Hello,

We are a club team of five, entering the heavyweight class of the live robot-combat events for the first time. We need one wedge-shaped combat robot that drives under an opponent and throws it. Our first event is in five months, so we want to be driving and practising well before then.

The class limit is 100 kg without gas, and opponents weigh up to 100 kg too. Their skirts hang to about 10 mm off the arena floor, which is flat steel sheet. We want to get under those skirts and lift the near side of a 100 kg machine by 600 mm, quickly enough to turn it over. Top speed should be at least 3.5 m/s. A bout lasts three minutes, and we want ten throws in it. Expect ramming, and landings on any side.

With its weapon at rest the robot must fit our trolley and the arena gate: 1,100 mm long, 900 mm wide and 750 mm high. Our chargers are for 24 V packs. The organisers fill carbon dioxide bottles free of charge. Any gas system must be limited to 68 bar.

The safety rules are strict. The weapon must be locked mechanically outside the arena. One person must be able to cut all battery power and release stored gas by hand, without tools. Loss of the radio signal must stop the drive and leave the weapon harmless.

Between bouts we get little time, so any gas supply should be changed within five minutes with ordinary hand tools. Damaged armour should come off without cutting. Our sponsor would like a flat board at the rear, at least 250 by 250 mm, standing above the body.

We have about £8,000 for material, bought parts and outside work. We can assemble, wire and weld ourselves. How it is made, and by whom, is up to you.

Regards,
The team captain

# The design

**What has to happen at the lip**

The throw rules this robot, so I start there. Raising 100 kg by 0.6 m takes 100 × 9.81 × 0.6 = 590 J. In a quarter of a second that is 2.4 kW, three times what a 750 W drive motor gives. An electric weapon would therefore need a large motor or a spring with a rewinder. Carbon dioxide is free at the event and its mass isn't counted, so I use a gas ram.

The arm is hinged at the rear, at y 345 and z 380, with its lip 784 mm away. The lip passes 660 mm above the floor after 47 degrees. A 400 mm arm starting at the same dip of 26 degrees could lift by only 400 × (1 + sin 26°) = 575 mm, even standing straight up.

The ram pushes 150 mm from the hinge. A 300 mm lever would halve the force, but over 65 degrees its pin moves 2 × 300 × sin 32.5° = 322 mm, and the ram needs about 300 mm of stroke. Only 338 mm lies between the pins when the arm is shut, and caps and piston must fit in that too. With the short lever, 147 mm of travel is enough. The 75 mm bore gives 4,418 mm² × 5.5 N/mm² = 24 kN at 55 bar and 30 kN at 68 bar. A steel barrel with 3.5 mm walls sees 6.8 × 75 / 7 = 73 MPa.

At 68 bar the hinge torque is 30 kN × 0.15 m = 4.5 kN m, or 6.4 kN straight down on the lip. Taking moments about the wheel axle, the front must bear (6.4 × 580 + 0.96 × 100) / 516 = 7.4 kN. With the load central, two 50 mm phenolic rollers take 3.7 kN each in that stall. With it on one corner of the lip, 125 mm out, the nearer roller takes 7.4 × (0.5 + 125 / 480) = 5.6 kN. I estimate 2.8 kN each in an ordinary throw. They are hard and smooth, so they slide sideways when the robot turns.

**Getting under a 10 mm skirt**

A lip that scrapes the floor would catch every sheet joint. I put the lip 36 mm up instead and let two fixed prongs do the scooping. Their turned noses have soles 2 mm off the floor and lead 42 mm ahead of the lip. The lip's upper front edge lies about 5 mm under the prongs' tops, so whatever rides up them comes over it. The lip is 6 mm wear steel with a ground edge. The rest of the arm is S355: a folded 2.5 mm skin, two cheeks and two 6 mm ribs that carry the ram's pin.

**Three lanes across the body**

A full-width arm would sit over the wheels and grow heavy. Mine is 250 mm wide and runs between two 4 mm bulkheads. Wheels, motors and batteries lie outside them, in two armoured pods. Each motor stands on posts and ends 314 mm from the middle, 14 mm inside the wall; that settles the 660 mm body width.

Speed settles the drive. A 3,200 rpm motor on a 200 mm wheel needs about 8 to 1. In one chain stage, 12 teeth would need 96, a sprocket 291 mm across, larger than the wheel. Two stages of 12 to 34 teeth give 8.03 to 1, 400 rpm and 4.2 m/s. Planetary gearboxes would be neater, but catalogue chain and sprockets suit the budget better. Rated wheel torque is 2.24 × 8.03, less losses, about 17 N m; a 150 A peak would give about 60 N m. The layshafts run in self-aligning bearings, because one housing sits on a welded bulkhead and the other on a bolted aluminium plate.

With the centre of mass an estimated 100 mm ahead of the axle and 197 mm high, the front lifts above 961 N × 100 × 0.1 m / (2 × 197) = 24 N m a wheel. I therefore set each controller's limit to the motor's rated 40 A, which gives at most 2.24 × 8.03 = 18 N m. Two steel skids behind the rear wall limit any lift, and also catch the robot when a missed throw rears it.

**Stopping an arm that hits nothing**

If the throw misses, the piston would run into its gland. Two 18 mm nylon tethers come taut at 47 degrees instead. I estimate 13 kN in each, a fifth of their 65 kN strength. A 3.5 mm jet in each firing valve throttles the gas, so a fast, empty arm gets less energy than a loaded one. Rubber buffers carry the shut arm and elastic cords pull it down.

**Gas, power and making it safe**

The ram sweeps 4,418 mm² × 147 mm = 0.65 litres. At 55 bar that is roughly 0.12 kg of gas, so ten throws use 1.2 kg and I choose a 2 kg bottle. Its small hose can't follow a throw, so a 1.7 litre buffer lies in front of the ram and feeds both firing valves through large hoses. A manifold carries the 68 bar relief valve and the dump valve.

Two 24 V, 3.6 Ah nickel packs stand in the prongs. Two motors at 40 A for three minutes use 4 Ah of the 7.2 Ah. One removable link cuts both packs. It sits beside the dump lever, under a hatch with two thumb screws. A second such hatch, in the left wall above the rear spike, covers an opening of 136 by 80 mm, through which a hand gets at both from the side when the robot lies on its back. The vent valve is open unless powered, so a pulled link or a lost signal opens the ram to the air.

A 16 mm bar of 7075 aluminium goes through both bulkheads and the arm's tether tube. At 68 bar it holds 4.5 kN m / 0.512 m = 8.8 kN, in two shear planes of 201 mm²: 22 MPa. Over the 8 mm from the tube's end to the middle of a bulkhead it also bends: 4,400 × 8 / 402 = 88 MPa, against a yield of about 500. The same bar props the arm open at 42 degrees for work, but only 54 mm from the hinge. There 68 bar would load it with 30 × 123 / 54 = 68 kN and bend it far past yield. The open arm needs a lock farther out; until it has one, the gas must be dumped before propping.

Power cables cross behind the ram through rubber grommets in the bulkheads. The ram's hoses keep slack, because the ram swings.

**Making one, and mending it**

For one robot no tooling pays. Almost all the structure is laser-cut S355 sheet, 2 mm in the armour, with box tube sawn to length; the club welds it. The ram's caps are milled, pins and hubs are turned, and the radio box is printed. Bottles, valves, hoses, wheels, bearings and controllers are bought.

The sides carry hollow steel spikes 60 mm proud, which a flat wall touches before it touches the armour. The right prong carries a 2 mm patch.

The chassis is welded first and its pin holes are reamed in line. Rollers, buffer, manifold and packs follow. Arm and ram go in together from above, then the drive. Each pod comes down over its side and is held by 13 screws, so a bent one lifts off. The bottle goes in after the pods, through a door in the right wall. To change it I undo four thumb screws, the union and two keeper screws.

The sponsor's board is a 3 mm aluminium plate, 326 by 535 mm, bolted on two channel ribs because the robot may land on it.

**Check against the brief**

- Mass, 100 kg without gas: estimated at 98 kg, to be tested on the scales. Loom and weld could use up most of the margin, and the added noses need their share of it.
- Envelope, 1,100 by 900 by 750 mm: met, at 1,001 mm long, 782 mm over the spikes and 701 mm high.
- Lift of 600 mm: met by geometry, as the lip rises about 625 mm, from 36 to 661 mm, before the tethers act. Doing so under a 100 kg opponent, and turning it over, is to be tested.
- Under a 10 mm skirt: met at rest, at steady speed and, by the sum, under hard acceleration. At 150 A the noses could rise 6 × 621 / 267 = 14 mm before the skids touch. The 40 A limit costs push, but even without losses it gives 2.24 × 8.03 = 18 N m a wheel, a quarter less than the 24 N m that lift the front. Missed for a corner narrower than the gap between the prongs, as told below.
- Speed of 3.5 m/s: met, 4.2 m/s at the motor's rated speed.
- Three minutes: met. The 40 A limit holds in a long push too, so the motors take at most 4 Ah of the 7.2 Ah.
- Ten throws: enough gas by volume, but the bottle cools and loses pressure; what is left for the tenth throw has to be worked out, then tested.
- 24 V: met. 68 bar: not shown. The relief valve guards everything past the bottle's own valve, but is set to 68 bar itself; its tolerance and the rise while it blows come on top, so it needs a lower setting. The closed bottle has only its 190 bar disc: please ask the organisers whether the limit covers it.
- Weapon lock: met with the arm shut, missed with it propped open under gas. Signal loss: provided for, to be tested.
- Power and gas off by hand: met on its wheels, though with the bottle's valve open the dump valve has to empty the whole bottle, in a time still to be measured. On its back the robot stands on its own charged arm, and through the deck's hatch alone a hand would have to go in under it. Through the side hatch the link lies 328 − 280 = 48 mm inside the wall and the lever's tip 328 − 263 = 65 mm. The link parts after 12 mm and has 365 − 348 = 17 mm to rise under the closed deck hatch. So both are within reach by the drawing; to be tried upside down.
- Gas change in five minutes: to be timed.
- Ramming and landings on any side: to be tested.
- Driving well before the event in five months: not scheduled yet; no tooling has to be waited for.
- Removable armour: met for the two pods; missed for the rear wall, the rear deck and the floor, which are welded into the chassis. May these stay welded? A bolted 2 mm cover for the rear wall alone adds 0.65 × 0.3 × 15.7 = 3.1 kg, and 2 kg is left.
- Sponsor's board, 250 by 250 mm: met, 326 mm wide and 336 mm high above the decks. Above the arm 254 mm shows from in front; a plate 40 mm shorter would show only 214 mm there.
- £8,000: not costed. Flat laser parts, stock tube, chain drive and the club's own welding serve it.

Other weak spots remain. An opponent's corner narrower than the 276 mm between the prongs meets the lip at 36 mm instead of riding up. More fixed noses must fill that gap from the front beam; number, mass and clearance have to be worked out. A missed throw may put 6 to 14 kN on each skid, by estimate; skids, welds and rear wall have to be worked out for that. Worn tyres use up the skids' clearance: 6 × 516 / 783 = 4 mm off their radius is enough, so they must be changed sooner. A stall at 68 bar on one corner of the lip would take the front beam to its yield stress without the floor plate's help, and its 5.6 kN exceeds the static rating of that roller's two 6001 bearings, about 4.7 kN. The beam must become stronger, and two 6201 bearings, about 6.2 kN, must replace these.

The model that follows has neither the added noses nor bolted armour at the rear and floor. Next:

1. Side hatch: try it with the robot upside down. Release waits for this.
2. Noses: work them out and draw them. Then prove them and the current limit on a 10 mm skirt, also before release.
3. Your answer on the welds: I need it before any sheet is cut, so release waits for it too.
4. Open-arm lock, relief setting, front beam, roller bearings and skids: settle and draw them before release.
5. Prices and dates: put them together before anything is ordered.

design.py (build123d, millimetres) builds the pieces and their assembly, and ends with product, the parts list, where each made piece names the folder of its shop programs. Its other words: bodies: what moves as one, the first standing still; joins: how the copies of a body hold; joints: a tree, each at 0 in the pose drawn; stops: copies that meet at the end of a range; loops: pins that close a linkage; couples: gears, screws, belts and cables; rolls: how it runs on the floor; cables: drawn only; order: each copy with the way it comes from, and how far; show: about six seconds of the product at work; along: threaded on before the wire is fixed; carries: the load of its use; yearly: how many are made in a year; spec: the ratings, loads, sizes and flows of such a product; drives: what moves each axis; tools: tool points with their payload. Part 1 of 4:

FILE: design.py
"""A heavyweight wedge combat robot with a rear-hinged CO2 flipper and two chain-driven wheels.

x runs across (plus is the robot's left), y rearward from the crease between decks and prongs, z up from the floor.
Upright plates are drawn in (y, z), level plates in (x, y), round pieces about their own z.
"""
import math

from build123d import *


def sin(degrees):
    return math.sin(math.radians(degrees))


def cos(degrees):
    return math.cos(math.radians(degrees))


def tan(degrees):
    return math.tan(math.radians(degrees))


def polar(radius, degrees, centre=(0, 0)):
    return centre[0] + radius * cos(degrees), centre[1] + radius * sin(degrees)


def pitch_circle(diameter, count, start=0, centre=(0, 0)):
    return [polar(diameter / 2, start + 360 * k / count, centre) for k in range(count)]


def grid(xs, ys):
    return [(x, y) for x in xs for y in ys]


SIDES = (1, -1)  # left, right
X, Y, Z = (1, 0, 0), (0, 1, 0), (0, 0, 1)
UP = (Align.CENTER, Align.CENTER, Align.MIN)
DOWN = (Align.CENTER, Align.CENTER, Align.MAX)

# ---- Standards
PITCH = {3: 0.5, 4: 0.7, 5: 0.8, 6: 1, 8: 1.25, 10: 1.5, 16: 2}
CLEAR = {3: 3.4, 4: 4.5, 5: 5.5, 6: 6.6, 8: 9, 10: 11, 16: 16.5}
TAP_DRILL = {6: 5, 8: 6.8, 10: 8.5}
G12, G12_PITCH, G12_DRILL, G12_DEEP = 20.955, 1.814, 19, 15  # ISO 228 G1/2 port
G14, G14_PITCH, G14_DRILL, G14_DEEP = 13.157, 1.337, 11.8, 13  # ISO 228 G1/4 port
OUTLET, OUTLET_PITCH = 21.8, 1.814  # BS 341 No. 8 bottle outlet, 0.860 inch x 14
BOTTLE_THREAD, BUFFER_THREAD = (28.575, 2.117), (19.05, 1.588)  # bottle necks, 1.125-12 and 0.750-16 UNF
BIG_RING, SMALL_RING = (26, 21.1, 1.5), (18, 13.3, 1.5)  # DIN 7603 copper sealing rings for G1/2 and G1/4
LEAD_IN, MOUTH, RUN_OUT = 0.5, 1, 3.5  # small and large chamfer, thread run-out
THIN, SKIN, SHEET, PLATE, THICK = 2, 2.5, 3, 4, 6  # stock thicknesses
BEND_R = 3
CLINCH = {5: (6.4, 8.7, 2), 6: (8.7, 11, 4)}  # self-clinching nuts: seat, body, height

# ---- Pods
HALF_W, POD_L, DECK_Z, SKIRT_Z, SLOT_X = 330, 410, 365, 70, 138
ARMOUR = THIN  # walls and prongs
WALL_X, UNDER_DECK = HALF_W - ARMOUR, DECK_Z - THIN
DECK_SCREWS = [(178, 21), (229, 21), (280, 21), (150, 217), (150, 380)]
PRONG_L, PRONG_SLOPE, FLANK_ANGLE, PRONG_TOE_Z = 380, 42, 23, 6
PRONG_END_X, PRONG_END_Z = WALL_X - PRONG_L * tan(FLANK_ANGLE), UNDER_DECK - PRONG_L * tan(PRONG_SLOPE)
INNER_END_Y, HEEL_Y, HEEL_GAP = -165, -262, 2  # ahead of the heel a prong dips below the base plate
TOE = polar(ARMOUR, 90 + PRONG_SLOPE, (-PRONG_L, PRONG_END_Z))  # the front edge of a prong's top
NOSE_D, NOSE_L, NOSE_R, NOSE_X, NOSE_DIP, NOSE_SOLE = 24, 28, 8, 152.5, 30, 2  # it points down, and is ground flat just off the floor
NOSE_LAND, NOSE_SHOULDER = 2, polar(NOSE_R, 13, (0, NOSE_L - NOSE_R))
NOSE_AT = polar(NOSE_D / 2 - ARMOUR, NOSE_DIP - 90, TOE)  # the middle of its back
NOSE_HEEL = (NOSE_AT[1] - NOSE_SOLE) / cos(NOSE_DIP)  # so far under that middle the sole meets the back's plane
STRUT_FACE, STRUT_KNEE, STRUT_GAP, STRUT_END_ZS = (7, -9), (-362, 32), 1, (16, 32)
FOOT_W, FOOT_H, FOOT_L, FOOT_Y = 20, 16, 30, -183
FOOT_X = SLOT_X + ARMOUR + FOOT_W / 2
SPIKE_BASE, SPIKE_TIP, SPIKE_H, SPIKE_Z, SPIKE_YS, VENT_D = 76, 14, 57, 215, (60, 350), 4
SPIKE_RUN = (SPIKE_BASE - SPIKE_TIP) / 2  # the right side's spikes mirror the left side's
PATCH_FROM, PATCH_TO, PATCH_INSET = 65, 192, 5  # down the slope of the right prong
HATCH_X, HATCH_Y, HATCH_W, HATCH_L, HATCH_LAP, HATCH_EAR = 235, 337, 118, 122, 7, 16
HATCH_SCREWS = [(HATCH_X + s * 50, HATCH_Y) for s in SIDES]
SKIRT_YS, SKIRT_L, SKIRT_LEG, SKIRT_PITCH, SKIRT_SCREW_Z = (108, 292), 96, 26, 64, 54  # two angles tie each wall's lower edge to the outer plate
WALL_RIB_Y, CORNER_W, CORNER_SCREWS = 138, 22, grid([WALL_X - 12], (100, 215, 330))
DOOR_AT, DOOR_WAY, DOOR_LAP = (325, 243), (146, 216, 30), 10  # in the right wall, for the gas bottle
DOOR_SCREWS = [(DOOR_AT[0] + y, DOOR_AT[1] + z) for y, z in grid((-73, 73), (-108, 108))]
SIDE_HATCH_AT, SIDE_HATCH_WAY = (330, 311), (136, 80, 30)  # in the left wall, to reach link and dump lever when the robot lies on its back
SIDE_HATCH_SCREWS = [(SIDE_HATCH_AT[0] + s * 68, SIDE_HATCH_AT[1] - s * 40) for s in SIDES]
AERIAL_AT, AERIAL_HEADING, AERIAL_D = (-236, 344), 20, 2
AERIAL_FOOT_D, AERIAL_FOOT_H, AERIAL_NECK_D, AERIAL_NECK_H, AERIAL_STUD, AERIAL_GRIP, AERIAL_WAY = 16, 8, 10, 18, 12, 13, 4
AERIAL_EDGE, AERIAL_RELIEF_D, AERIAL_RELIEF_W, AERIAL_SEAT = 0.8, 6.4, 2, 2.05
AERIAL_RUNS, AERIAL_BENDS, AERIAL_RADII = (40, 62, 110, 5), (50, 37, 170), (15, 80, 5)  # its end is turned back

BASE_Z, BASE_FRONT, BASE_FRONT_X, BASE_X, BASE_STEP_Y, TONGUE_Y = 36, -238, 275, 296, -32, -266
BAY_X, BASE_T, BULKHEAD_T, REAR_T = 131, SKIN, PLATE, THIN
UNDER = BASE_Z - BASE_T
BULKHEAD_X, REAR_Y, FRAME_Z = BAY_X + BULKHEAD_T, POD_L - REAR_T, UNDER_DECK - THICK
BULKHEAD_NOSE_Z, FRAME_Y, FRAME_W, FRAME_ARM_W, FRAME_EAR, FRAME_REACH = 116, 8, 14, 22, 10, 292
BULKHEAD_WINDOWS = [[(-224, 100), (-158, 100), (-158, 180), (-224, 124)], [(-128, 86), (-42, 86), (-42, 132), (-128, 132)],
                    [(-112, 164), (-6, 164), (-6, 318), (-112, 224)], [(34, 166), (101, 166), (101, 336), (34, 336)],
                    [(136, 128), (262, 128), (238, 226), (136, 226)], [(354, 54), (392, 54), (392, 146), (354, 146)],
                    [(168, 246), (222, 246), (222, 336), (168, 336)], [(14, 50), (48, 50), (48, 76), (14, 96)], [(248, 50), (328, 50), (328, 88), (248, 88)]]
FLOOR_WINDOW, FLOOR_WINDOW_AT, WINDOW_R = (122, 100), (214, 70), 8
BEAM, BEAM_WALL, BEAM_R, BEAM_GAP, HINGE_BEAM_Z = 40, 3, 4, 66, 330
FRONT_BEAM_X, FRONT_BEAM_H = 264, 20
REAR_DECK_L, SEAM = 25, 0.5
WEB_H, WEB_FLANGE, WEB_YS, WEB_BOLT, WEB_BOLT_PITCH, WEB_TAB = 120, 32, (0, 340), 20, 70, 40
WEB_HOLE_D, WEB_HOLE_X, SLOT_PLAY = 60, 80, 0.2
GROMMET_AT, GROMMET_D, TOOL_WAY_D = (300, 126), 50, 34
SKID_HEEL_Y, SKID_R, SKID_GAP, SKID_TOP, SKID_WINDOW = 487, 15, 6, 115, ((436, 58), 30)  # the skids stop any lift of the noses at 14 mm; worn tyres use up their clearance

# ---- Arm
ARM_X, ARM_TOP, KNEE_Y, BACK_Y, ARM_SLOPE, BACK_SLOPE, BACK_L, ARM_BEND_R = 125, 447, 40, 255, 47, 35, 70, 6
LIP_Y, LIP_L, LIP_Z, LIP_BEVEL = -360, 50, 42, 5  # its edge lies 5 under the prongs' tops, so that what rides up them comes over it
SLOPE_L = (ARM_TOP - LIP_Z - SKIN * cos(ARM_SLOPE)) / sin(ARM_SLOPE)
CHEEK_Z, CHEEK_CORNER_Y = 368, 45
CHEEK_EDGE = [(-150, 140), (-222, 96)]
HINGE_Y, HINGE_Z, LUG_R, LUG_T, ARM_RANGE, MISS = 345, 380, 25, 20, 65, 57
HINGE = (HINGE_Y, HINGE_Z)
PIN_D, PIN_PLAY, PIN_NIP, PIN_DEEP, PIN_DRILLED, PIN_BORE, SEAT_D, PRESS = 25, 0.06, 0.3, 16, 20, 10.5, 32, 0.05
BUSH_BORE, BUSH_L, BUSH_FLANGE_D, BUSH_FLANGE, END_PLAY = 25.04, 15, 38, 2, 0.5
TUBE_D, TUBE_BORE, TUBE_X, TUBE_SEAT = 40, 30, ARM_X - LUG_T - END_PLAY - BUSH_FLANGE, BUSH_L + 1  # bore and seats
EYE_W = 32
RIB_X, RIB_RING, RIB_HEEL_Y = EYE_W / 2 + BUSH_FLANGE + END_PLAY, 28, 85
RIB_TOE = [(318, 64), (345, 25), (345, SKIN)]  # down the slope and under it
RIB_WINDOWS, REAR_WINDOW = [((55, 43), 42), ((120, 40), 40), ((182, 37), 36), ((240, 34), 32)], ((268, 404), 36)
CORD_AT, HOOK_D = (95, 400), 12
ROD_PIN = polar(150, 172, HINGE)
STOP_Y, STOP_Z, STOP_L, STOP_X, STOP_D = -250, 66, 24, 112, 30
EYE_BOLT_AT = (95, -95)
TETHER_DOWN, TETHER_TUBE_D, TETHER_TUBE_WALL, WELD_PLAY = (300, 42), 25, 4, 0.3
ANCHOR, ANCHOR_D, ANCHOR_L, ANCHOR_T, ANCHOR_R, ANCHOR_FOOT, BOBBIN_D = (-200, 70), 16, 40, 12, 17, 40, 30
ANCHOR_X = BULKHEAD_X - ANCHOR_L
BOBBIN_L = BAY_X - ANCHOR_X - ANCHOR_T - 2 * END_PLAY

# ---- Weapon lock: a bar that goes in from the right, through the shut arm's tether tube or the open arm's horns
LOCK_D, LOCK_L, LOCK_TIP_X, LOCK_TAPER, LOCK_HOLE_D = 16, 440, 145, 3, 17.5
LOCK_WAY_D, LOCK_GRIP_D = 25, 18  # the grommet in the slanted flank grips the bar
HANDLE_D, HANDLE_L, HANDLE_AT, HANDLE_NIP = 6, 50, 8, 0.02
HORN_REACH, HORN_ANGLE, HORN_R, PROPPED = 54, 268, 15, 42
HORN, PROP_AT = (polar(HORN_REACH, HORN_ANGLE - lift, HINGE) for lift in (0, PROPPED))

# ---- Ram, heights from its base pin
RAM_Y, RAM_Z, RAM_LUG_R = 135, 68, 22
RAM_L = math.dist((RAM_Y, RAM_Z), ROD_PIN)
RAM_TILT = math.degrees(math.atan2(ROD_PIN[0] - RAM_Y, ROD_PIN[1] - RAM_Z))
BORE, STROKE, BARREL_D, ROD_D, ROD_PLAY = 75, 150, 82, 30, 0.08
CAP, CAP_Z0, CAP_Z1, EYE_R, TIE_D, TIE_PITCH, TIE_L = 95, 30, 68, 24, 10, 70, 260
TIES = grid((-TIE_PITCH / 2, TIE_PITCH / 2), (-TIE_PITCH / 2, TIE_PITCH / 2))
PORT_Z, PORT_DEEP, INLET_D, INLET_DEEP = (CAP_Z0 + CAP_Z1) / 2, 37.5, 25, 39
SPIGOT_D, SPIGOT_L, ORING_GROOVE_D, ORING_GROOVE_W, ORING_CORD = 74.9, 10, 69.3, 4.7, 3.5
PISTON_D, PISTON_L, PISTON_Z = 74.5, 30, CAP_Z1 + SPIGOT_L + 3
SEAL_GROOVE_D, SEAL_GROOVE_Z, SEAL_GROOVE_W, GUIDE_GROOVE_D, GUIDE_GROOVE_Z, GUIDE_GROOVE_W = 65, 4, 8, 70, 16, 10
GLAND_T, GLAND_SPIGOT_L, GLAND_BORE, GLAND_LIP_D, GLAND_BUSH_L, WIPER_L, BREATHER_D, BREATHER_Y = 20, 8, 38, 32, 20, 6, 6, -28
BARREL_L = SPIGOT_L + PISTON_L + STROKE + GLAND_SPIGOT_L
GLAND_Z = CAP_Z1 + BARREL_L
ROD_EYE_L, STUD_L, STUD_DEEP, STUD_DRILL, RELIEF_D, RELIEF_W = 47, 20, 23, 26, 13, 3
ROD_L = RAM_L - ROD_EYE_L - PISTON_Z - PISTON_L

# ---- Gas system
BOTTLE_D, BOTTLE_L, BOTTLE_AT, BOTTLE_NECK_X, BOTTLE_HOLE_D, OUTLET_TURN = 133, 348, (325, 239), 198, 141, 300
BOTTLE_NECK_L, NECK_WALL, KEEPER_W, KEEPER_PITCH, KEEPER_TURN = 14, 8, 20, 166, 22
YOKE_T, YOKE_GAP, YOKE_BACK = 8, 46, 40  # the keeper at the neck
KEEPER_POST_D, KEEPER_DEEP, KEEPER_DRILLED = 14, 12, 15
KEEPER_SCREWS = [(0, s * KEEPER_PITCH / 2) for s in SIDES]
KEEPER_POSTS = pitch_circle(KEEPER_PITCH, 2, 90 + KEEPER_TURN, BOTTLE_AT)
KEEPER_X = {1: BOTTLE_L - BOTTLE_NECK_X + END_PLAY, -1: BOTTLE_NECK_X - BOTTLE_NECK_L + END_PLAY}  # at the bottle's base and at its shoulder
BUFFER_D, BUFFER_L, BUFFER_Z, BUFFER_NECK_Y, BUFFER_CLAMP_YS = 111, 257, 108, 49, (-150, -40)
SADDLE_W, SADDLE_H, SADDLE_FLANGES, SADDLE_GAP, SADDLE_PAD = 70, 84, (25, 12), 38, (56, 44)
NIPPLE_HEX, LONG_HEX, ELBOW_REACH, ELBOW_RISE, VALVE_L, VALVE_H, COIL_END = 6, 30, 25, 19, 65, 88, 80
JET_D = 4  # throttles the vent, so that the arm sinks with 7 J and doesn't fall with 70
FIRING_JET_D, FIRING_JET_DISC = 3.5, 18.5  # throttles each firing valve: a throw gets 1.8 kJ, a miss only 0.7
BIG_TAIL_L, SMALL_TAIL_L, FEED_REACH, FEED_L, OUTLET_X, OUTLET_L, UNION_L = 40, 30, 28, 36, 28, 30, 26
WHEEL_SEAT, DUMP_L, SPINDLE_AT, SPINDLE_D, SPINDLE_H, LEVER_L, DRAIN_AT, DRAIN_D = 48, 50, 30, 10, 21, 55, (222, 390), 13.5
BLOCK_L, BLOCK_W, BLOCK_BELOW, BLOCK_ABOVE, BLOCK_PORT_X, PORT_PAST = 130, 32, 16, 24, 38, 7
BLOCK_Y = BUFFER_NECK_Y + NIPPLE_HEX + BLOCK_W / 2
MANIFOLD_L, MANIFOLD_T, MANIFOLD_H, MANIFOLD_AT, MANIFOLD_DEEP, FEED_TURN = 104, 30, 40, (267, 328), 14, 35
MANIFOLD_PORT, MANIFOLD_WAY, MANIFOLD_DRILLED, HOSE_PORT_XS, DUMP_PORT_X = 22, 9, 18, (60, 32), 73  # from the bottle, to the buffer
MANIFOLD_SCREWS = [(0, -12), (0, 12)]

# ---- Drive
WHEEL_D, WHEEL_W, WHEEL_X, WHEEL_WEB, WHEEL_NOTCH = 200, 50, 250, 12, 166
AXLE_Y, AXLE_Z = 220, WHEEL_D / 2
CHAIN_PITCH, CHAIN_LINKS, SMALL_TEETH, BIG_TEETH, CENTRES = 9.525, 56, 12, 34, 153.52  # ISO 606 06B-1
ROLLER_D, TOOTH_W, SPROCKET_L, FIRST_X, SECOND_X, LAY_RISE = 6.35, 5.3, 25, 152, 205, 6.3
SMALL_R, BIG_R = (CHAIN_PITCH / 2 / sin(180 / n) for n in (SMALL_TEETH, BIG_TEETH))
CHAIN_FLARE = math.degrees(math.asin((BIG_R - SMALL_R) / CENTRES))
CHAIN_RUN = CENTRES * cos(CHAIN_FLARE) / CHAIN_PITCH
SMALL_GAP = 90 + CHAIN_FLARE  # where a roller lies on each sprocket, from the line of centres
BIG_GAP = SMALL_GAP + CHAIN_RUN * 360 / BIG_TEETH
MOTOR_TURN, LAY_TURN, WHEEL_TURN = SMALL_GAP - 90, SMALL_GAP - LAY_RISE + 360 / SMALL_TEETH, BIG_GAP - LAY_RISE
AXLE = (AXLE_Y, AXLE_Z)
LAY = polar(CENTRES, 180 - LAY_RISE, AXLE)
MOTOR = polar(CENTRES, 90, LAY)
OUTER_X = BASE_X - THICK
WEB_SPAN = OUTER_X - BULKHEAD_X
OUTER_TOP, TOWER_Y, TOWER_W, TOWER_TOP, MOUNT_YS, MOUNT_ZS, MOUNT_H = 156, 190, 110, 342, (-40, 40), (222, 328), 15
OUTER_WINDOWS = [((140, 100), 56), ((290, 104), 64), ((TOWER_Y, 180), 50), ((TOWER_Y, 275), 74)]
MOTOR_D, MOTOR_L, MOTOR_SHAFT, MOTOR_SHAFT_L, MOTOR_PILOT, MOTOR_PCD, MOTOR_LEADS = 112, 138, 12, 29, 40, 90, 28
MOTOR_KEY, MOTOR_KEY_L, MOTOR_KEY_DEEP = 4, 16, 2.5  # DIN 6885
POST_D, POST_L, POST_PITCH, POST_SPIGOT_D, POST_DEEP, POST_DRILLED, TENSION = 16, 35, 104, 10, 15, 19, 8
POSTS = grid((-POST_PITCH / 2, POST_PITCH / 2), (-POST_PITCH / 2, POST_PITCH / 2))
MOTOR_X = BULKHEAD_X + POST_L + THICK
LAY_D, LAY_BEARING_D, LAY_BEARING_W, LAY_COLLAR_D, KEY, KEY_L, KEY_DEEP = 15, 35, 14, 20, 5, 20, 3  # self-aligning bearing 2202, DIN 6885 key
LAY_SEAT, LAY_JOURNAL, LAY_FLOAT = LAY_BEARING_D + 0.02, LAY_D + 0.01, 0.5  # H7 housing, m5 shaft, end float a side
HOUSING_D, HOUSING_T, HOUSING_SPIGOT_D, HOUSING_SPIGOT_L, HOUSING_LIP_D, HOUSING_PCD = 72, 8, 44, 9, 30, 60
LAY_X0, LAY_X1 = BULKHEAD_X + HOUSING_T - LAY_BEARING_W + LAY_FLOAT, OUTER_X - HOUSING_T + LAY_BEARING_W - LAY_FLOAT
COLLAR_X0, COLLAR_X1 = FIRST_X - TOOTH_W / 2 + SPROCKET_L, SECOND_X + TOOTH_W / 2 - SPROCKET_L
KEY_XS = (COLLAR_X0 - SPROCKET_L / 2, COLLAR_X1 + SPROCKET_L / 2)
SHORT_SPACER, LONG_SPACER = FIRST_X - TOOTH_W / 2 - LAY_X0 - LAY_BEARING_W, LAY_X1 - LAY_BEARING_W - SECOND_X - TOOTH_W / 2
AXLE_D, AXLE_BODY_D, AXLE_STUD, WHEEL_BEARING_D, WHEEL_BEARING_W, AXLE_SPACER_D = 20, 25, 30, 47, 14, 26  # bearing 6204
AXLE_SLOT = 6  # the axle slides to tension the second chain
HUB_SEAT = WHEEL_BEARING_D - 0.02  # N7
HUB_X0, HUB_X1, HUB_D, HUB_SPIGOT_D, HUB_BORE, HUB_PCD = 200, 268, 90, 58, 41, 75
SPIGOT_PLAY, HUB_BOLT_HOLE = 0.1, 8.5
AXLE_X0, AXLE_SHOULDER_X, AXLE_X1 = BULKHEAD_X - AXLE_STUD, OUTER_X - END_PLAY, OUTER_X + AXLE_STUD + 2
HUB_BOSS_X0, HUB_BOSS_X1 = SECOND_X + TOOTH_W / 2, WHEEL_X - WHEEL_WEB / 2

# ---- Front rollers, which take 2.8 kN each in a throw: the right one mirrors the left
CASTOR_D, CASTOR_W, CASTOR_EDGE, CASTOR_X, CASTOR_Y, SLEEVE_D, SLEEVE_L = 50, 25, 2, 240, -296, 12, 26
CASTOR_BEARING_D, CASTOR_BEARING_W, CASTOR_BORE, SLEEVE_COLLAR_D = 28, 8, 25, 16  # bearing 6001
CASTOR_SEAT, SLEEVE_BORE, SLEEVE_EDGE = CASTOR_BEARING_D - 0.04, 8.2, 0.3
CASTOR, CASTOR_BEARING_XS = (CASTOR_Y, CASTOR_D / 2), (CASTOR_X - CASTOR_W / 2, CASTOR_X + CASTOR_W / 2 - CASTOR_BEARING_W)
FORK_X, FORK_WING, FORK_FRONT, FORK_EAR = SLEEVE_L / 2 + THICK, 13, -268, 12

# ---- Tail; its plate is drawn with y up the lean from the lower edge
TAIL_W, TAIL_LEAN, TAIL_Y, TAIL_Z = 326, 7, 494, 170
TAIL_H, TAIL_T = 535, SHEET
STRAP_AT, STRAP_W, STRAP_SCREW_X = 268, 25, 152
TAB_SCREWS, TAB_EDGE = [(2, 302), (40, 302), (21, 289)], 10
TAIL_SCREWS = [(s * STRAP_SCREW_X, STRAP_AT) for s in SIDES] + TAB_SCREWS
TAIL_RIB_X, TAIL_RIB_W, TAIL_RIB_H, TAIL_RIB_ENDS, PACKER_D = 114, 25, 35, (8, 524), 22
TAIL_BRACKET_W, TAIL_BRACKET_H = 2 * BULKHEAD_X, 108  # its legs stand on the bulkheads
TAIL_WINDOW, TAIL_WINDOW_D, TAIL_WINDOW_Z = (196, 72, 8), 56, 50
TAIL_REACH = (TAIL_Y - POD_L) / cos(TAIL_LEAN)
TAIL_DEEP = TAIL_REACH + TAIL_BRACKET_H * tan(TAIL_LEAN)
RIB_BOLT_YS = (22, 86, 510)  # the lower two go through the bracket too
RIB_BOLTS, TAIL_BOLTS = (grid((-TAIL_RIB_X, TAIL_RIB_X), ys) for ys in (RIB_BOLT_YS, RIB_BOLT_YS[:2]))

# ---- Electrics
LAMP_AT, LAMP_D, LAMP_HOLE, LAMP_L, LENS_D, LAMP_EAR, LAMP_WAY_D = (170, 198), 16, 16.2, 26, 10.5, 14, 21  # sunk in the right deck
PACK_W, PACK_L, PACK_H, PACK_Y, FOAM = 56, 110, 136, -85, 6
PACK_X, PACK_TOP = BULKHEAD_X + FOAM + PACK_W / 2, BASE_Z + FOAM + PACK_H
BELT_W, BELT_T, BELT_ZS = 25, 1.2, (72, 146)
PLUG_Y, PLUG_L, PLUG_H, PACK_SOCKET_L, POLE_D = 30, 30, 16, 10, 8  # from the pack's middle
HOOD_W, HOOD_L, HOOD_H, HOOD_FLANGE, HOOD_SCREW_Y, HOOD_PAD_L = 52, PACK_L + 8, PACK_TOP + FOAM + THIN - BASE_Z, 19, 70, 36
HOOD_SCREWS = [(PACK_X, PACK_Y + s * HOOD_SCREW_Y) for s in SIDES]
BELT_SCREWS = grid([PACK_Y], BELT_ZS)
ESC_AT, ESC_L, ESC_W, ESC_H = (195, 280), 96, 70, 30
ESC_SCREWS = grid((-41, 41), (-29, 29))
ESC_STUDS = grid((-36, 36), (-10, 10))  # the motor's pair at -x, the supply's at +x
BLOCK_STUDS = (-24, -8, 8, 24)
LINK_X, LINK_Y, LINK_Z, LINK_BRACKET_W, LINK_BRACKET_L, LINK_BRACKET_H = 262, 370, 286, 64, 64, 30
SOCKET_W, SOCKET_T, LINK_T, SOCKET_PITCH, POLE_PITCH = 36, 20, 34, 48, 16
LINK_POLES = grid((-POLE_PITCH / 2, POLE_PITCH / 2), (-POLE_PITCH / 2, POLE_PITCH / 2))
SOCKET_HOLE, HOOD_WINDOW = (SOCKET_W + 0.6, LINK_T + 0.6, 2), (SOCKET_W + 2, SOCKET_T + 2, 2)
BOX_L, BOX_W, BOX_H, BOX_WALL, BOX_BOSS, BOX_EAR, PILOT_D, PILOT_DEEP = 110, 90, 38, 3, 9, 16, 2.3, 10
BOX_Z = sum(MOUNT_ZS) / 2
BOX_EARS = grid(MOUNT_YS, [z - BOX_Z for z in MOUNT_ZS])
LID_SCREWS = grid([s * (BOX_L - BOX_BOSS) / 2 for s in SIDES], [s * (BOX_W - BOX_BOSS) / 2 for s in SIDES])
LOOM_SLOT, LOOM_DEEP = 56, 14
BOARD_L, BOARD_W, BOARD_T, BOARD_AT, BOARD_Z, BOARD_HOLE_D = 84, 50, 1.6, (0, -15), 11, 3.2
BOARD_HOLES = grid([s * (BOARD_L / 2 - 4.5) for s in SIDES], [s * (BOARD_W / 2 - 4.5) for s in SIDES])
HEADERS = {"supply": (22, -5), "left valve": (33, -9), "right valve": (33, 0), "vent valve": (33, 9), "receiver": (-2, 19)}  # on the board
RECEIVER, RECEIVER_AT = (48, 27, 16), (-10, 26)


# ---- Sketch and selection helpers
def outline(*points, mode=Mode.ADD):
    """A closed polygon, either way round."""
    area = sum(a[0] * b[1] - b[0] * a[1] for a, b in zip(points, points[1:] + points[:1]))
    Polygon(*(points if area > 0 else points[::-1]), align=None, mode=mode)


def holes(diameter, centres):
    with Locations(*centres):
        Circle(diameter / 2, mode=Mode.SUBTRACT)


def shifted(points, by):
    return [(x + by[0], y + by[1]) for x, y in points]


def mirrored(points):
    return [(s * x, y) for s in SIDES for x, y in points]


def corners(sketch, *points):
    return [sketch.vertices().sort_by_distance((*p, 0))[0] for p in points]


def window(points):
    with BuildSketch(mode=Mode.PRIVATE) as opening:
        outline(*points)
        fillet(opening.vertices(), WINDOW_R)
    return opening.sketch


def half_section(*steps):
    """The section that is revolved about z, from (diameter, z) corners."""
    with BuildSketch(Plane.XZ, mode=Mode.PRIVATE) as section:
        outline(*[(d / 2, z) for d, z in steps])
    return section.sketch


def folded(plane, points, thickness, radius):
    """The section of a folded sheet whose middle runs through the points."""
    with BuildSketch(plane, mode=Mode.PRIVATE) as section:
        with BuildLine():
            FilletPolyline(*points, radius=radius + thickness / 2)
        trace(line_width=thickness)
    return section.sketch


def rims(part, *where):
    """The round edges about z at each (diameter, z)."""
    return [e for e in part.edges().filter_by(GeomType.CIRCLE) for d, z in where
            if abs(2 * e.radius - d) < 1e-3 and (e.arc_center - Vector(0, 0, z)).length < 1e-3]


def tapped(at, into, major, deep, drill, drilled):
    """A blind tapped hole: the thread at its major diameter, and the flat-bottomed tap drill below it."""
    with Locations(Plane(at, z_dir=into)):
        Cylinder(major / 2, deep, align=UP, mode=Mode.SUBTRACT)
        Cylinder(drill / 2, drilled, align=UP, mode=Mode.SUBTRACT)


def open_slot(width, at, toward):
    """Round at its closed end, and open toward that angle."""
    with Locations(Location(at, toward)):
        SlotCenterPoint((2 * width, 0), (0, 0), width, mode=Mode.SUBTRACT)


def axle_slot():
    with Locations(AXLE):
        SlotCenterToCenter(AXLE_SLOT, CLEAR[16], rotation=-LAY_RISE, mode=Mode.SUBTRACT)


def slope_z(y):
    """The height of the prong top's underside."""
    return UNDER_DECK + y * tan(PRONG_SLOPE)


def flank_x(down):
    """Where the flank meets the prong top, so far down the slope."""
    return WALL_X - down * cos(PRONG_SLOPE) * tan(FLANK_ANGLE)


def on_arm(down, depth):
    """So far down the arm's slope from its knee, and so deep under its outer face."""
    return polar(depth, ARM_SLOPE - 90, polar(-down, ARM_SLOPE, (KNEE_Y, ARM_TOP)))


def arm_line(depth):
    """Foot, knee, back and tail of the arm, so deep under its outer face."""
    foot = on_arm(SLOPE_L, depth)
    tail = polar(depth, -BACK_SLOPE - 90, polar(BACK_L, -BACK_SLOPE, (BACK_Y, ARM_TOP)))
    return foot, (KNEE_Y + depth * tan(ARM_SLOPE / 2), ARM_TOP - depth), (BACK_Y - depth * tan(BACK_SLOPE / 2), ARM_TOP - depth), tail


RAM_BEAM_YS = [RAM_Y - s * (BEAM_GAP + BEAM) / 2 for s in SIDES]
FOOT_AT, TETHER_AT = (FOOT_X, FOOT_Y), on_arm(*TETHER_DOWN)
LOCK_WAY_AT = (-TETHER_AT[0] / cos(FLANK_ANGLE) - ARMOUR / 2 * tan(FLANK_ANGLE), TETHER_AT[1])  # along the flank, and up
WEB_BOLTS = grid((WEB_YS[0] - WEB_BOLT, WEB_YS[1] + WEB_BOLT), [BASE_Z + (WEB_H + s * WEB_BOLT_PITCH) / 2 for s in SIDES])
HOUSING_SCREWS = pitch_circle(HOUSING_PCD, 3, 90, LAY)
MOUNTS = grid([TOWER_Y + y for y in MOUNT_YS], MOUNT_ZS)
BELT_YS = [PACK_Y + s * (PACK_L + BELT_T) / 2 for s in SIDES]
SKIRT_SCREWS = [(y + s * SKIRT_PITCH / 2, SKIRT_SCREW_Z) for y in SKIRT_YS for s in SIDES]


# ---- Chassis
def make_base_plate():
    edge = [(BULKHEAD_X, TONGUE_Y), (BULKHEAD_X, BASE_FRONT), (BASE_FRONT_X, BASE_FRONT), (BASE_FRONT_X, BASE_STEP_Y - 10), (BASE_X, BASE_STEP_Y), (BASE_X, POD_L)]
    with BuildPart() as plate:
        with BuildSketch() as plan:
            outline(*edge, *[(-x, y) for x, y in edge[::-1]])
            fillet(corners(plan, *mirrored([edge[0], edge[2]])), 2)
            fillet(corners(plan, *mirrored([edge[1]])), WINDOW_R)
            with Locations(*mirrored([(BASE_X, AXLE_Y)])):
                RectangleRounded(2 * (BASE_X - WHEEL_X + WHEEL_W / 2 + 6), WHEEL_NOTCH, WINDOW_R, mode=Mode.SUBTRACT)  # the wheels stand through these
            with Locations((0, RAM_Y)):
                RectangleRounded(2 * BAY_X - 30, BEAM_GAP - 10, WINDOW_R, mode=Mode.SUBTRACT)  # a spanner reaches the ram's base pin through it
            with Locations(*mirrored([FLOOR_WINDOW_AT])):
                RectangleRounded(*FLOOR_WINDOW, WINDOW_R, mode=Mode.SUBTRACT)  # the chains are oiled and joined through these
            holes(CLEAR[8], mirrored([FOOT_AT, (STOP_X, STOP_Y), EYE_BOLT_AT]))
            holes(CLEAR[10], grid([0], BUFFER_CLAMP_YS))
            holes(CLINCH[6][0], mirrored(HOOD_SCREWS))
            holes(DRAIN_D, [DRAIN_AT])
        extrude(amount=BASE_T)
    return plate.part


def square_tube(height, half_length):
    with BuildPart() as beam:
        with BuildSketch(Plane.YZ):
            RectangleRounded(BEAM, height, BEAM_R)
            RectangleRounded(BEAM - 2 * BEAM_WALL, height - 2 * BEAM_WALL, BEAM_R - BEAM_WALL, mode=Mode.SUBTRACT)
        extrude(amount=half_length, both=True)
    return beam.part


def make_front_beam():
    """Under the base plate's front edge, it carries the bulkheads on the two roller forks."""
    return square_tube(FRONT_BEAM_H, FRONT_BEAM_X)


def make_bulkhead():
    with BuildPart() as bulkhead:
        with BuildSketch():
            outline((HEEL_Y, BASE_Z), (REAR_Y, BASE_Z), (REAR_Y, FRAME_Z), (FRAME_Y, FRAME_Z), (HEEL_Y, BULKHEAD_NOSE_Z))
            for points in BULKHEAD_WINDOWS:
                add(window(points), mode=Mode.SUBTRACT)
            holes(BOTTLE_HOLE_D, [BOTTLE_AT])
            holes(GROMMET_D, [GROMMET_AT])
            holes(HOUSING_SPIGOT_D + 0.2, [LAY])
            holes(CLEAR[6], HOUSING_SCREWS + shifted(MANIFOLD_SCREWS, MANIFOLD_AT))
            axle_slot()
            holes(POST_SPIGOT_D + SLOT_PLAY, shifted(POSTS, MOTOR) + KEEPER_POSTS)
            holes(CLEAR[ANCHOR_D], [ANCHOR])
            holes(LOCK_HOLE_D, [TETHER_AT, PROP_AT])
            holes(TOOL_WAY_D, [(RAM_Y, RAM_Z)])  # for the reamer and the ram's base pin
            with Locations(*grid((WEB_YS[0] - SHEET / 2, WEB_YS[1] + SHEET / 2), [BASE_Z + WEB_H / 2])):
                Rectangle(SHEET + SLOT_PLAY, WEB_TAB + SLOT_PLAY, mode=Mode.SUBTRACT)  # for the drive webs' tabs
            holes(4, shifted(ESC_SCREWS, ESC_AT) + BELT_SCREWS)  # tapped M4
            with Locations(*grid(BELT_YS, BELT_ZS)):
                SlotCenterToCenter(BELT_W, BULKHEAD_T, rotation=90, mode=Mode.SUBTRACT)  # for the battery straps
        extrude(amount=BULKHEAD_T)
    return bulkhead.part


def make_rear_wall():
    edge = [(BASE_X, BASE_Z), (WALL_X - SEAM, SKIRT_Z), (WALL_X - SEAM, UNDER_DECK)]
    with BuildPart() as wall:
        with BuildSketch():
            outline(*edge, *[(-x, z) for x, z in edge[::-1]])
            holes(CLEAR[6], mirrored(CORNER_SCREWS))
        extrude(amount=REAR_T)
    return wall.part


def make_rear_deck():
    with BuildPart() as deck:
        with BuildSketch():
            Rectangle(2 * (SLOT_X - SEAM), REAR_DECK_L, align=(Align.CENTER, Align.MAX))
        extrude(amount=THIN)
    return deck.part


def make_rear_skid():
    """Stands on the rear wall, in line with a bulkhead."""
    heel = (SKID_HEEL_Y, SKID_GAP + SKID_R)
    with BuildPart() as skid:
        with BuildSketch():
            outline((POD_L, SKID_TOP), (POD_L, UNDER), polar(SKID_R, 250, heel), polar(SKID_R, 46, heel))
            with Locations(heel):
                Circle(SKID_R)
            holes(SKID_WINDOW[1], [SKID_WINDOW[0]])
        extrude(amount=THICK)
    return skid.part


def make_deck_frame():
    with BuildPart() as frame:
        with BuildSketch() as plan:
            knee = (BAY_X + FRAME_W, FRAME_Y + FRAME_ARM_W)
            outline((BAY_X, FRAME_Y), (FRAME_REACH, FRAME_Y), (FRAME_REACH, knee[1]), knee, (knee[0], REAR_Y), (BAY_X, REAR_Y))
            fillet(corners(plan, knee), 20)
            for (x, y), radius in [*[(screw, FRAME_EAR) for screw in DECK_SCREWS[-2:]], (LAMP_AT, LAMP_EAR)]:
                outline((BAY_X, y - radius), (x, y - radius), (x, y + radius), (BAY_X, y + radius))
                with Locations((x, y)):
                    Circle(radius)
            holes(6, DECK_SCREWS)  # tapped M6
            holes(LAMP_HOLE, [LAMP_AT])
        extrude(amount=THICK)
    return frame.part


def make_cross_beam():
    return square_tube(BEAM, BAY_X)


def make_hinge_lug():
    front, top = REAR_Y - BEAM, HINGE_BEAM_Z + BEAM / 2  # it wraps the hinge beam's corner
    with BuildPart() as lug:
        with BuildSketch():
            outline(polar(LUG_R, 210, HINGE), (front - 12, top - 32), (front, top - 32), (front, top), (front + 32, top), (front + 32, top + 8), (front + 14, top + 10), polar(LUG_R, 20, HINGE))
            with Locations(HINGE):
                Circle(LUG_R)
            holes(PIN_D, [HINGE])
        extrude(amount=LUG_T)
    return lug.part


def make_ram_lug():
    with BuildPart() as lug:
        with BuildSketch():
            with Locations((0, BASE_Z + BEAM / 2 - RAM_Z)):
                Rectangle(BEAM_GAP, BEAM - BEAM_R)
            Circle(RAM_LUG_R)
            holes(PIN_D, [(0, 0)])
        extrude(amount=THICK)
    return lug.part


def make_tether_lug():
    """Stands on the base plate beside a bulkhead; a bolt through both carries the bobbin for the tether's eye."""
    foot = BASE_Z - ANCHOR[1]
    with BuildPart() as lug:
        with BuildSketch():
            outline(polar(ANCHOR_R, 7), polar(ANCHOR_R, 173), (-ANCHOR_FOOT / 2, foot), (ANCHOR_FOOT / 2, foot))
            Circle(ANCHOR_R)
            holes(ANCHOR_D, [(0, 0)])  # tapped M16
        extrude(amount=ANCHOR_T)
    return lug.part


def make_tether_bobbin():
    return ring(BOBBIN_D, CLEAR[ANCHOR_D], BOBBIN_L)


def make_drive_web():
    """Stands between bulkhead and outer plate: x outward, y toward its flange, z up from its middle."""
    flange = WEB_SPAN - SHEET / 2
    with BuildPart() as web:
        extrude(folded(Plane.XY, [(0, SHEET / 2), (flange, SHEET / 2), (flange, WEB_FLANGE)], SHEET, BEND_R), amount=WEB_H / 2, both=True)
        Box(BULKHEAD_T, SHEET, WEB_TAB, align=(Align.MAX, Align.MIN, Align.CENTER))  # the tab that places it
        with BuildSketch(Plane.XZ):
            with Locations((WEB_HOLE_X, 0)):
                Circle(WEB_HOLE_D / 2)
        extrude(amount=-SHEET, mode=Mode.SUBTRACT)
        with BuildSketch(Plane.YZ.offset(WEB_SPAN)):
            with Locations(*[(WEB_BOLT, s * WEB_BOLT_PITCH / 2) for s in SIDES]):
                Circle(CLEAR[8] / 2)
        extrude(amount=-SHEET, mode=Mode.SUBTRACT)
    return web.part


def post(diameter, length, size, deep, drilled):
    """Its spigot is welded into a bulkhead; its other end is tapped."""
    with BuildPart() as pillar:
        revolve(half_section((0, -SHEET), (POST_SPIGOT_D, -SHEET), (POST_SPIGOT_D, 0), (diameter, 0), (diameter, length), (0, length)), Axis.Z)
        chamfer(rims(pillar, (POST_SPIGOT_D, -SHEET), (diameter, length)), LEAD_IN)
        tapped((0, 0, length), (0, 0, -1), size, deep, TAP_DRILL[size], drilled)
    return pillar.part


def make_motor_post():
    return post(POST_D, POST_L, 8, POST_DEEP, POST_DRILLED)


def make_link_bracket():
    """A shelf on the rear wall: y forward is minus, its top is z = 0."""
    with BuildPart() as bracket:
        section = [(-LINK_BRACKET_L, -SHEET / 2), (-SHEET / 2, -SHEET / 2), (-SHEET / 2, LINK_BRACKET_H)]
        extrude(folded(Plane.YZ, section, SHEET, BEND_R), amount=LINK_BRACKET_W / 2, both=True)
        with BuildSketch():
            with Locations((0, LINK_Y - REAR_Y)):
                RectangleRounded(*SOCKET_HOLE)
                with Locations((-SOCKET_PITCH / 2, 0), (SOCKET_PITCH / 2, 0)):
                    Circle(CLEAR[4] / 2)
        extrude(amount=-SHEET, mode=Mode.SUBTRACT)
    return bracket.part


def make_tail_bracket():
    """A channel between rear wall and tail plate, drawn in the tail plate's frame; its legs are cut to the lean."""
    x = (TAIL_BRACKET_W - SHEET) / 2
    with BuildPart() as bracket:
        extrude(folded(Plane.XZ, [(-x, TAIL_DEEP), (-x, SHEET / 2), (x, SHEET / 2), (x, TAIL_DEEP)], SHEET, BEND_R), amount=TAIL_BRACKET_H, dir=(0, 1, 0))
        with BuildSketch(Plane.YZ):
            outline((0, TAIL_REACH), (TAIL_BRACKET_H, TAIL_DEEP), (0, TAIL_DEEP))
            with Locations((TAIL_BRACKET_H / 2, TAIL_WINDOW_Z)):
                Circle(TAIL_WINDOW_D / 2)
        extrude(amount=TAIL_BRACKET_W, both=True, mode=Mode.SUBTRACT)
        with BuildSketch():
            with Locations(*TAIL_BOLTS):
                Circle(CLEAR[8] / 2)
            with Locations((0, TAIL_BRACKET_H / 2)):
                RectangleRounded(*TAIL_WINDOW)
        extrude(amount=SHEET, mode=Mode.SUBTRACT)
    return bracket.part


# ---- Pods
def deck_plan(side):
    with BuildSketch(mode=Mode.PRIVATE) as plan:
        edge = HALF_W - ARMOUR / 2  # half on the wall, for the corner weld
        outline((side * SLOT_X, 0), (side * edge, 0), (side * edge, POD_L), (side * SLOT_X, POD_L))
        holes(CLEAR[6], [(side * x, y) for x, y in DECK_SCREWS])
    return plan.sketch


def make_left_deck():
    with BuildPart() as deck:
        with BuildSketch():
            add(deck_plan(1))
            with Locations((HATCH_X, HATCH_Y)):
                RectangleRounded(HATCH_W - 2 * HATCH_LAP, HATCH_L - 2 * HATCH_LAP, WINDOW_R, mode=Mode.SUBTRACT)
            with Locations(*HATCH_SCREWS):
                Circle(HATCH_EAR / 2)
            holes(CLINCH[5][0], HATCH_SCREWS)
        extrude(amount=THIN)
    return deck.part


def make_right_deck():
    with BuildPart() as deck:
        with BuildSketch():
            add(deck_plan(-1))
            holes(8.4, [AERIAL_AT])
            holes(LAMP_WAY_D, [(-LAMP_AT[0], LAMP_AT[1])])
        extrude(amount=THIN)
    return deck.part


def make_hatch():
    with BuildPart() as hatch:
        with BuildSketch():
            RectangleRounded(HATCH_W, HATCH_L, 2)
            holes(CLEAR[5], shifted(HATCH_SCREWS, (-HATCH_X, -HATCH_Y)))
        extrude(amount=THIN)
    return hatch.part


def wall_plan(spike_ys):
    with BuildSketch(mode=Mode.PRIVATE) as plan:
        outline((0, SKIRT_Z), (POD_L, SKIRT_Z), (POD_L, UNDER_DECK), (0, UNDER_DECK))
        holes(VENT_D, grid(spike_ys, [SPIKE_Z]))  # vents the spikes while they are welded
    return plan.sketch


def make_side_wall():
    with BuildPart() as wall:
        with BuildSketch():
            add(wall_plan(SPIKE_YS))
            with Locations(SIDE_HATCH_AT):
                RectangleRounded(*SIDE_HATCH_WAY, mode=Mode.SUBTRACT)
            holes(CLINCH[5][0], SIDE_HATCH_SCREWS)
        extrude(amount=ARMOUR)
    return wall.part


def make_right_side_wall():
    with BuildPart() as wall:
        with BuildSketch():
            add(wall_plan(SPIKE_YS[:1]))
            with Locations(DOOR_AT):
                RectangleRounded(*DOOR_WAY, mode=Mode.SUBTRACT)
            holes(CLINCH[5][0], DOOR_SCREWS)
        extrude(amount=ARMOUR)
    return wall.part


def make_bottle_door():
    """Laps the opening in the right wall, and carries the rear spike."""
    with BuildPart() as door:
        with BuildSketch():
            with Locations(DOOR_AT):
                RectangleRounded(DOOR_WAY[0] + 2 * DOOR_LAP, DOOR_WAY[1] + 2 * DOOR_LAP, DOOR_LAP)
            holes(CLEAR[5], DOOR_SCREWS)
            holes(VENT_D, [(SPIKE_YS[1], SPIKE_Z)])
        extrude(amount=ARMOUR)
    return door.part


def make_side_hatch():
    """Laps the opening in the left wall, above the rear spike."""
    with BuildPart() as hatch:
        with BuildSketch():
            with Locations(SIDE_HATCH_AT):
                RectangleRounded(SIDE_HATCH_WAY[0] + 2 * DOOR_LAP, SIDE_HATCH_WAY[1] + 2 * DOOR_LAP, DOOR_LAP)
            holes(CLEAR[5], SIDE_HATCH_SCREWS)
        extrude(amount=ARMOUR)
    return hatch.part


def make_skirt_angle():
    """From the outer plate (x = 0) to the wall's lower edge; y = 0 is its middle, its top is z = 0."""
    with BuildPart() as angle:
        section = [(THIN / 2, -SKIRT_LEG), (THIN / 2, -THIN / 2), (WALL_X - BASE_X, -THIN / 2)]
        extrude(folded(Plane.XZ, section, THIN, BEND_R), amount=SKIRT_L / 2, both=True)
        with BuildSketch(Plane.YZ):
            with Locations(*[(s * SKIRT_PITCH / 2, SKIRT_SCREW_Z - SKIRT_Z - THIN) for s in SIDES]):
                Circle(CLEAR[6] / 2)
        extrude(amount=THIN, mode=Mode.SUBTRACT)
    return angle.part


def make_wall_rib():
    """Stands inside the wall from skirt angle to deck, between motor and wheel; a blow brings it onto the outer plate's tower."""
    with BuildPart() as rib:
        with BuildSketch():
            outline((BASE_X + MOUTH, SKIRT_Z + THIN), (WALL_X, SKIRT_Z + THIN), (WALL_X, UNDER_DECK), (BASE_X + MOUTH, UNDER_DECK))
        extrude(amount=THIN)
    return rib.part


def make_corner_strip():
    """Inside the wall's rear edge; the rear wall is screwed to it."""
    with BuildPart() as strip:
        with BuildSketch():
            outline((WALL_X - CORNER_W, SKIRT_Z), (WALL_X, SKIRT_Z), (WALL_X, UNDER_DECK), (WALL_X - CORNER_W, UNDER_DECK))
            holes(CLINCH[6][0], CORNER_SCREWS)
        extrude(amount=THIN)
    return strip.part


def make_prong_top():
    length = PRONG_L / cos(PRONG_SLOPE)
    with BuildPart() as facet:
        with BuildSketch():
            outline((SLOT_X, 0), (WALL_X, 0), (PRONG_END_X, -length), (SLOT_X, -length))
        extrude(amount=ARMOUR)
    return facet.part


def flank_plan():
    length = PRONG_L / cos(FLANK_ANGLE)
    with BuildSketch(mode=Mode.PRIVATE) as plan:
        outline((0, SKIRT_Z), (-HEEL_Y / cos(FLANK_ANGLE), BASE_Z + HEEL_GAP), (length, PRONG_TOE_Z), (length, PRONG_END_Z), (0, UNDER_DECK))
    return plan.sketch


def make_prong_flank():
    with BuildPart() as flank:
        extrude(flank_plan(), amount=ARMOUR)
    return flank.part


def make_right_prong_flank():
    with BuildPart() as flank:
        with BuildSketch():
            add(flank_plan())
            holes(LOCK_WAY_D, [LOCK_WAY_AT])
        extrude(amount=ARMOUR)
    return flank.part


def make_prong_inner_wall():
    with BuildPart() as wall:
        with BuildSketch():
            outline((TOE[0], PRONG_TOE_Z), (HEEL_Y, BASE_Z), (INNER_END_Y, BASE_Z), (INNER_END_Y, slope_z(INNER_END_Y)), (TOE[0], slope_z(TOE[0])))
        extrude(amount=ARMOUR)
    return wall.part


def make_prong_nose():
    with BuildPart() as nose:
        with BuildSketch(Plane.XZ):
            with BuildLine():
                Polyline((0, NOSE_L), (0, 0), (NOSE_D / 2, 0), (NOSE_D / 2, NOSE_LAND), NOSE_SHOULDER)
                RadiusArc(NOSE_SHOULDER, (0, NOSE_L), -NOSE_R)
            make_face()
        revolve(axis=Axis.Z)
        split(bisect_by=Plane((0, -NOSE_HEEL, 0), z_dir=(0, cos(NOSE_DIP), -sin(NOSE_DIP))))  # the sole
    return nose.part


def make_prong_strut():
    """Leads a blow on the nose into the front beam."""
    with BuildPart() as strut:
        with BuildSketch():
            outline(*[polar(up, 90 + NOSE_DIP, NOSE_AT) for up in STRUT_FACE], *grid([BASE_FRONT - STRUT_GAP], STRUT_END_ZS), STRUT_KNEE)
        extrude(amount=THICK)
    return strut.part


def make_prong_foot():
    with BuildPart() as foot:
        with BuildSketch():
            Rectangle(FOOT_W, FOOT_L)
            holes(8, [(0, 0)])  # tapped M8
        extrude(amount=FOOT_H)
    return foot.part


def make_prong_patch():
    with BuildPart() as patch:
        with BuildSketch():
            outline(*[(-SLOT_X - PATCH_INSET, -down) for down in (PATCH_FROM, PATCH_TO)], *[(PATCH_INSET - flank_x(down), -down) for down in (PATCH_TO, PATCH_FROM)])
        extrude(amount=THIN)
    return patch.part


def make_spike_facet():
    slant = math.hypot(SPIKE_RUN, SPIKE_H)
    with BuildPart() as facet:
        with BuildSketch():
            outline((-SPIKE_BASE / 2, 0), (SPIKE_BASE / 2, 0), (SPIKE_TIP / 2, slant), (-SPIKE_TIP / 2, slant))
        extrude(amount=ARMOUR)
    return facet.part


def make_spike_cap():
    with BuildPart() as cap:
        with BuildSketch():
            Rectangle(SPIKE_TIP, SPIKE_TIP)
        extrude(amount=SHEET)
    return cap.part

def make_aerial_foot():
    with BuildPart() as foot:
        floor = AERIAL_NECK_H - AERIAL_GRIP
        revolve(half_section((AERIAL_WAY, -AERIAL_STUD), (8, -AERIAL_STUD), (8, -AERIAL_RELIEF_W), (AERIAL_RELIEF_D, -AERIAL_RELIEF_W), (AERIAL_RELIEF_D, 0),
                             (AERIAL_FOOT_D, 0), (AERIAL_FOOT_D, AERIAL_FOOT_H), (AERIAL_NECK_D, AERIAL_FOOT_H),
                             (AERIAL_NECK_D, AERIAL_NECK_H), (AERIAL_SEAT, AERIAL_NECK_H), (AERIAL_SEAT, floor), (AERIAL_WAY, floor)), Axis.Z)
        chamfer(rims(foot, (8, -AERIAL_STUD), (AERIAL_FOOT_D, AERIAL_FOOT_H), (AERIAL_NECK_D, AERIAL_NECK_H)), AERIAL_EDGE)
    return foot.part


def make_aerial():
    with BuildPart() as aerial:
        with BuildLine(Plane.XZ) as path:
            start, heading = (0, 0), 90
            for run, bend, radius in zip(AERIAL_RUNS, AERIAL_BENDS, AERIAL_RADII):
                end = polar(run, heading, start)
                Line(start, end)
                start = polar(radius, heading + 90 - bend, polar(radius, heading - 90, end))
                RadiusArc(end, start, radius)
                heading -= bend
            Line(start, polar(AERIAL_RUNS[-1], heading, start))
        with BuildSketch():
            Circle(AERIAL_D / 2)
        sweep(path=path.wire())
    return aerial.part


# ---- Arm
def make_arm_skin():
    with BuildPart() as skin:
        extrude(folded(Plane.YZ, arm_line(SKIN / 2), SKIN, ARM_BEND_R), amount=ARM_X, both=True)
    return skin.part


def cheek_plan():
    foot, knee, back, tail = arm_line(SKIN)
    with BuildSketch(mode=Mode.PRIVATE) as side:
        outline(foot, knee, back, tail, (tail[0], CHEEK_Z), (CHEEK_CORNER_Y, CHEEK_Z), *CHEEK_EDGE,
                (STOP_Y + STOP_L / 2, STOP_Z + THICK), (STOP_Y + STOP_L / 2, STOP_Z), (STOP_Y - STOP_L / 2, STOP_Z), (LIP_Y + LIP_L, LIP_Z))
        fillet(corners(side, knee, back), ARM_BEND_R)
        fillet(corners(side, (CHEEK_CORNER_Y, CHEEK_Z), *CHEEK_EDGE), 40)
        holes(TETHER_TUBE_D + WELD_PLAY, [TETHER_AT])
    return side.sketch


def make_arm_cheek():
    with BuildPart() as cheek:
        extrude(cheek_plan(), amount=SKIN)
    return cheek.part


def make_right_arm_cheek():
    with BuildPart() as cheek:
        with BuildSketch():
            add(cheek_plan())
            holes(TOOL_WAY_D, [ROD_PIN])  # for the reamer and the rod's pin
        extrude(amount=SKIN)
    return cheek.part


def make_arm_rib():
    _, knee, back, tail = arm_line(SKIN)
    with BuildPart() as rib:
        with BuildSketch() as side:
            outline(knee, back, tail, polar(RIB_RING, 100, HINGE), polar(RIB_RING, 250, HINGE), (BACK_Y + 25, CHEEK_Z), (RIB_HEEL_Y, CHEEK_Z), *[on_arm(*p) for p in RIB_TOE])
            fillet(corners(side, knee, back), ARM_BEND_R)
            fillet(corners(side, (RIB_HEEL_Y, CHEEK_Z)), 40)
            with Locations(HINGE):
                Circle(RIB_RING)
            outline(*[polar(r, HORN_ANGLE + turn, at) for r, turn, at in ((RIB_RING, -76, HINGE), (HORN_R, -76, HORN), (HORN_R, 76, HORN), (RIB_RING, 76, HINGE))])
            with Locations(HORN):
                Circle(HORN_R)
            holes(LOCK_HOLE_D, [HORN])
            holes(TUBE_D + WELD_PLAY, [HINGE])
            holes(TETHER_TUBE_D + WELD_PLAY, [TETHER_AT])
            holes(PIN_D, [ROD_PIN])
            holes(HOOK_D, [CORD_AT])
            for centre, diameter in [REAR_WINDOW, *[(on_arm(*p), d) for p, d in RIB_WINDOWS]]:
                holes(diameter, [centre])
        extrude(amount=THICK)
    return rib.part


def make_arm_lip():
    with BuildPart() as lip:
        with BuildSketch():
            Rectangle(2 * ARM_X, LIP_L, align=(Align.CENTER, Align.MIN))
        extrude(amount=THICK)
        chamfer(lip.edges().filter_by(Axis.X).group_by(Axis.Z)[-1].sort_by(Axis.Y)[0], LIP_BEVEL)
    return lip.part


def make_stop_bar():
    with BuildPart() as bar:
        with BuildSketch():
            Rectangle(2 * (ARM_X - SKIN), STOP_L)
        extrude(amount=THICK)
    return bar.part


def make_tether_tube():
    """Through both ribs and both cheeks; the tethers' upper eyes lie on it, and the lock bar goes through it."""
    return ring(TETHER_TUBE_D, TETHER_TUBE_D - 2 * TETHER_TUBE_WALL, 2 * ARM_X)


def make_lock_bar():
    """Its tip is z = 0."""
    with BuildPart() as bar:
        Cylinder(LOCK_D / 2, LOCK_L, align=DOWN)
        chamfer(bar.edges().filter_by(GeomType.CIRCLE), LOCK_TAPER)
        with Locations(Plane((0, 0, HANDLE_AT - LOCK_L), z_dir=Y)):
            Cylinder((HANDLE_D - HANDLE_NIP) / 2, LOCK_D + 1, mode=Mode.SUBTRACT)
    return bar.part


def make_hinge_tube():
    seat = TUBE_X - TUBE_SEAT
    with BuildPart() as tube:
        revolve(half_section((TUBE_BORE, 0), (TUBE_D, 0), (TUBE_D, TUBE_X), (SEAT_D, TUBE_X), (SEAT_D, seat), (TUBE_BORE, seat)), Axis.Z)
        chamfer(rims(tube, (TUBE_D, TUBE_X), (SEAT_D, TUBE_X)), LEAD_IN)
        mirror(about=Plane.XY)
    return tube.part


def make_pivot_bush():
    outside = SEAT_D + PRESS
    with BuildPart() as bush:
        revolve(half_section((BUSH_BORE, -BUSH_L), (outside, -BUSH_L), (outside, 0), (BUSH_FLANGE_D, 0), (BUSH_FLANGE_D, BUSH_FLANGE), (BUSH_BORE, BUSH_FLANGE)), Axis.Z)
        chamfer(rims(bush, (outside, -BUSH_L), (BUSH_BORE, -BUSH_L), (BUSH_BORE, BUSH_FLANGE)), LEAD_IN)
    return bush.part


def make_hinge_pin():
    """Ground, tapped at both ends and a little shorter than its lugs are wide, so that the end washers clamp it."""
    end = ARM_X - PIN_NIP
    with BuildPart() as shaft:
        Cylinder((PIN_D - PIN_PLAY) / 2, 2 * end)
        chamfer(shaft.edges().filter_by(GeomType.CIRCLE), LEAD_IN)
        for s in SIDES:
            tapped((0, 0, s * end), (0, 0, -s), 10, PIN_DEEP, TAP_DRILL[10], PIN_DRILLED)
    return shaft.part


def make_ram_pin():
    """Ground and drilled through; one bolt and two washers clamp it to its lugs."""
    with BuildPart() as shaft:
        Cylinder((PIN_D - PIN_PLAY) / 2, 2 * (RIB_X + THICK - PIN_NIP))
        chamfer(shaft.edges().filter_by(GeomType.CIRCLE), LEAD_IN)
        Hole(PIN_BORE / 2)
    return shaft.part
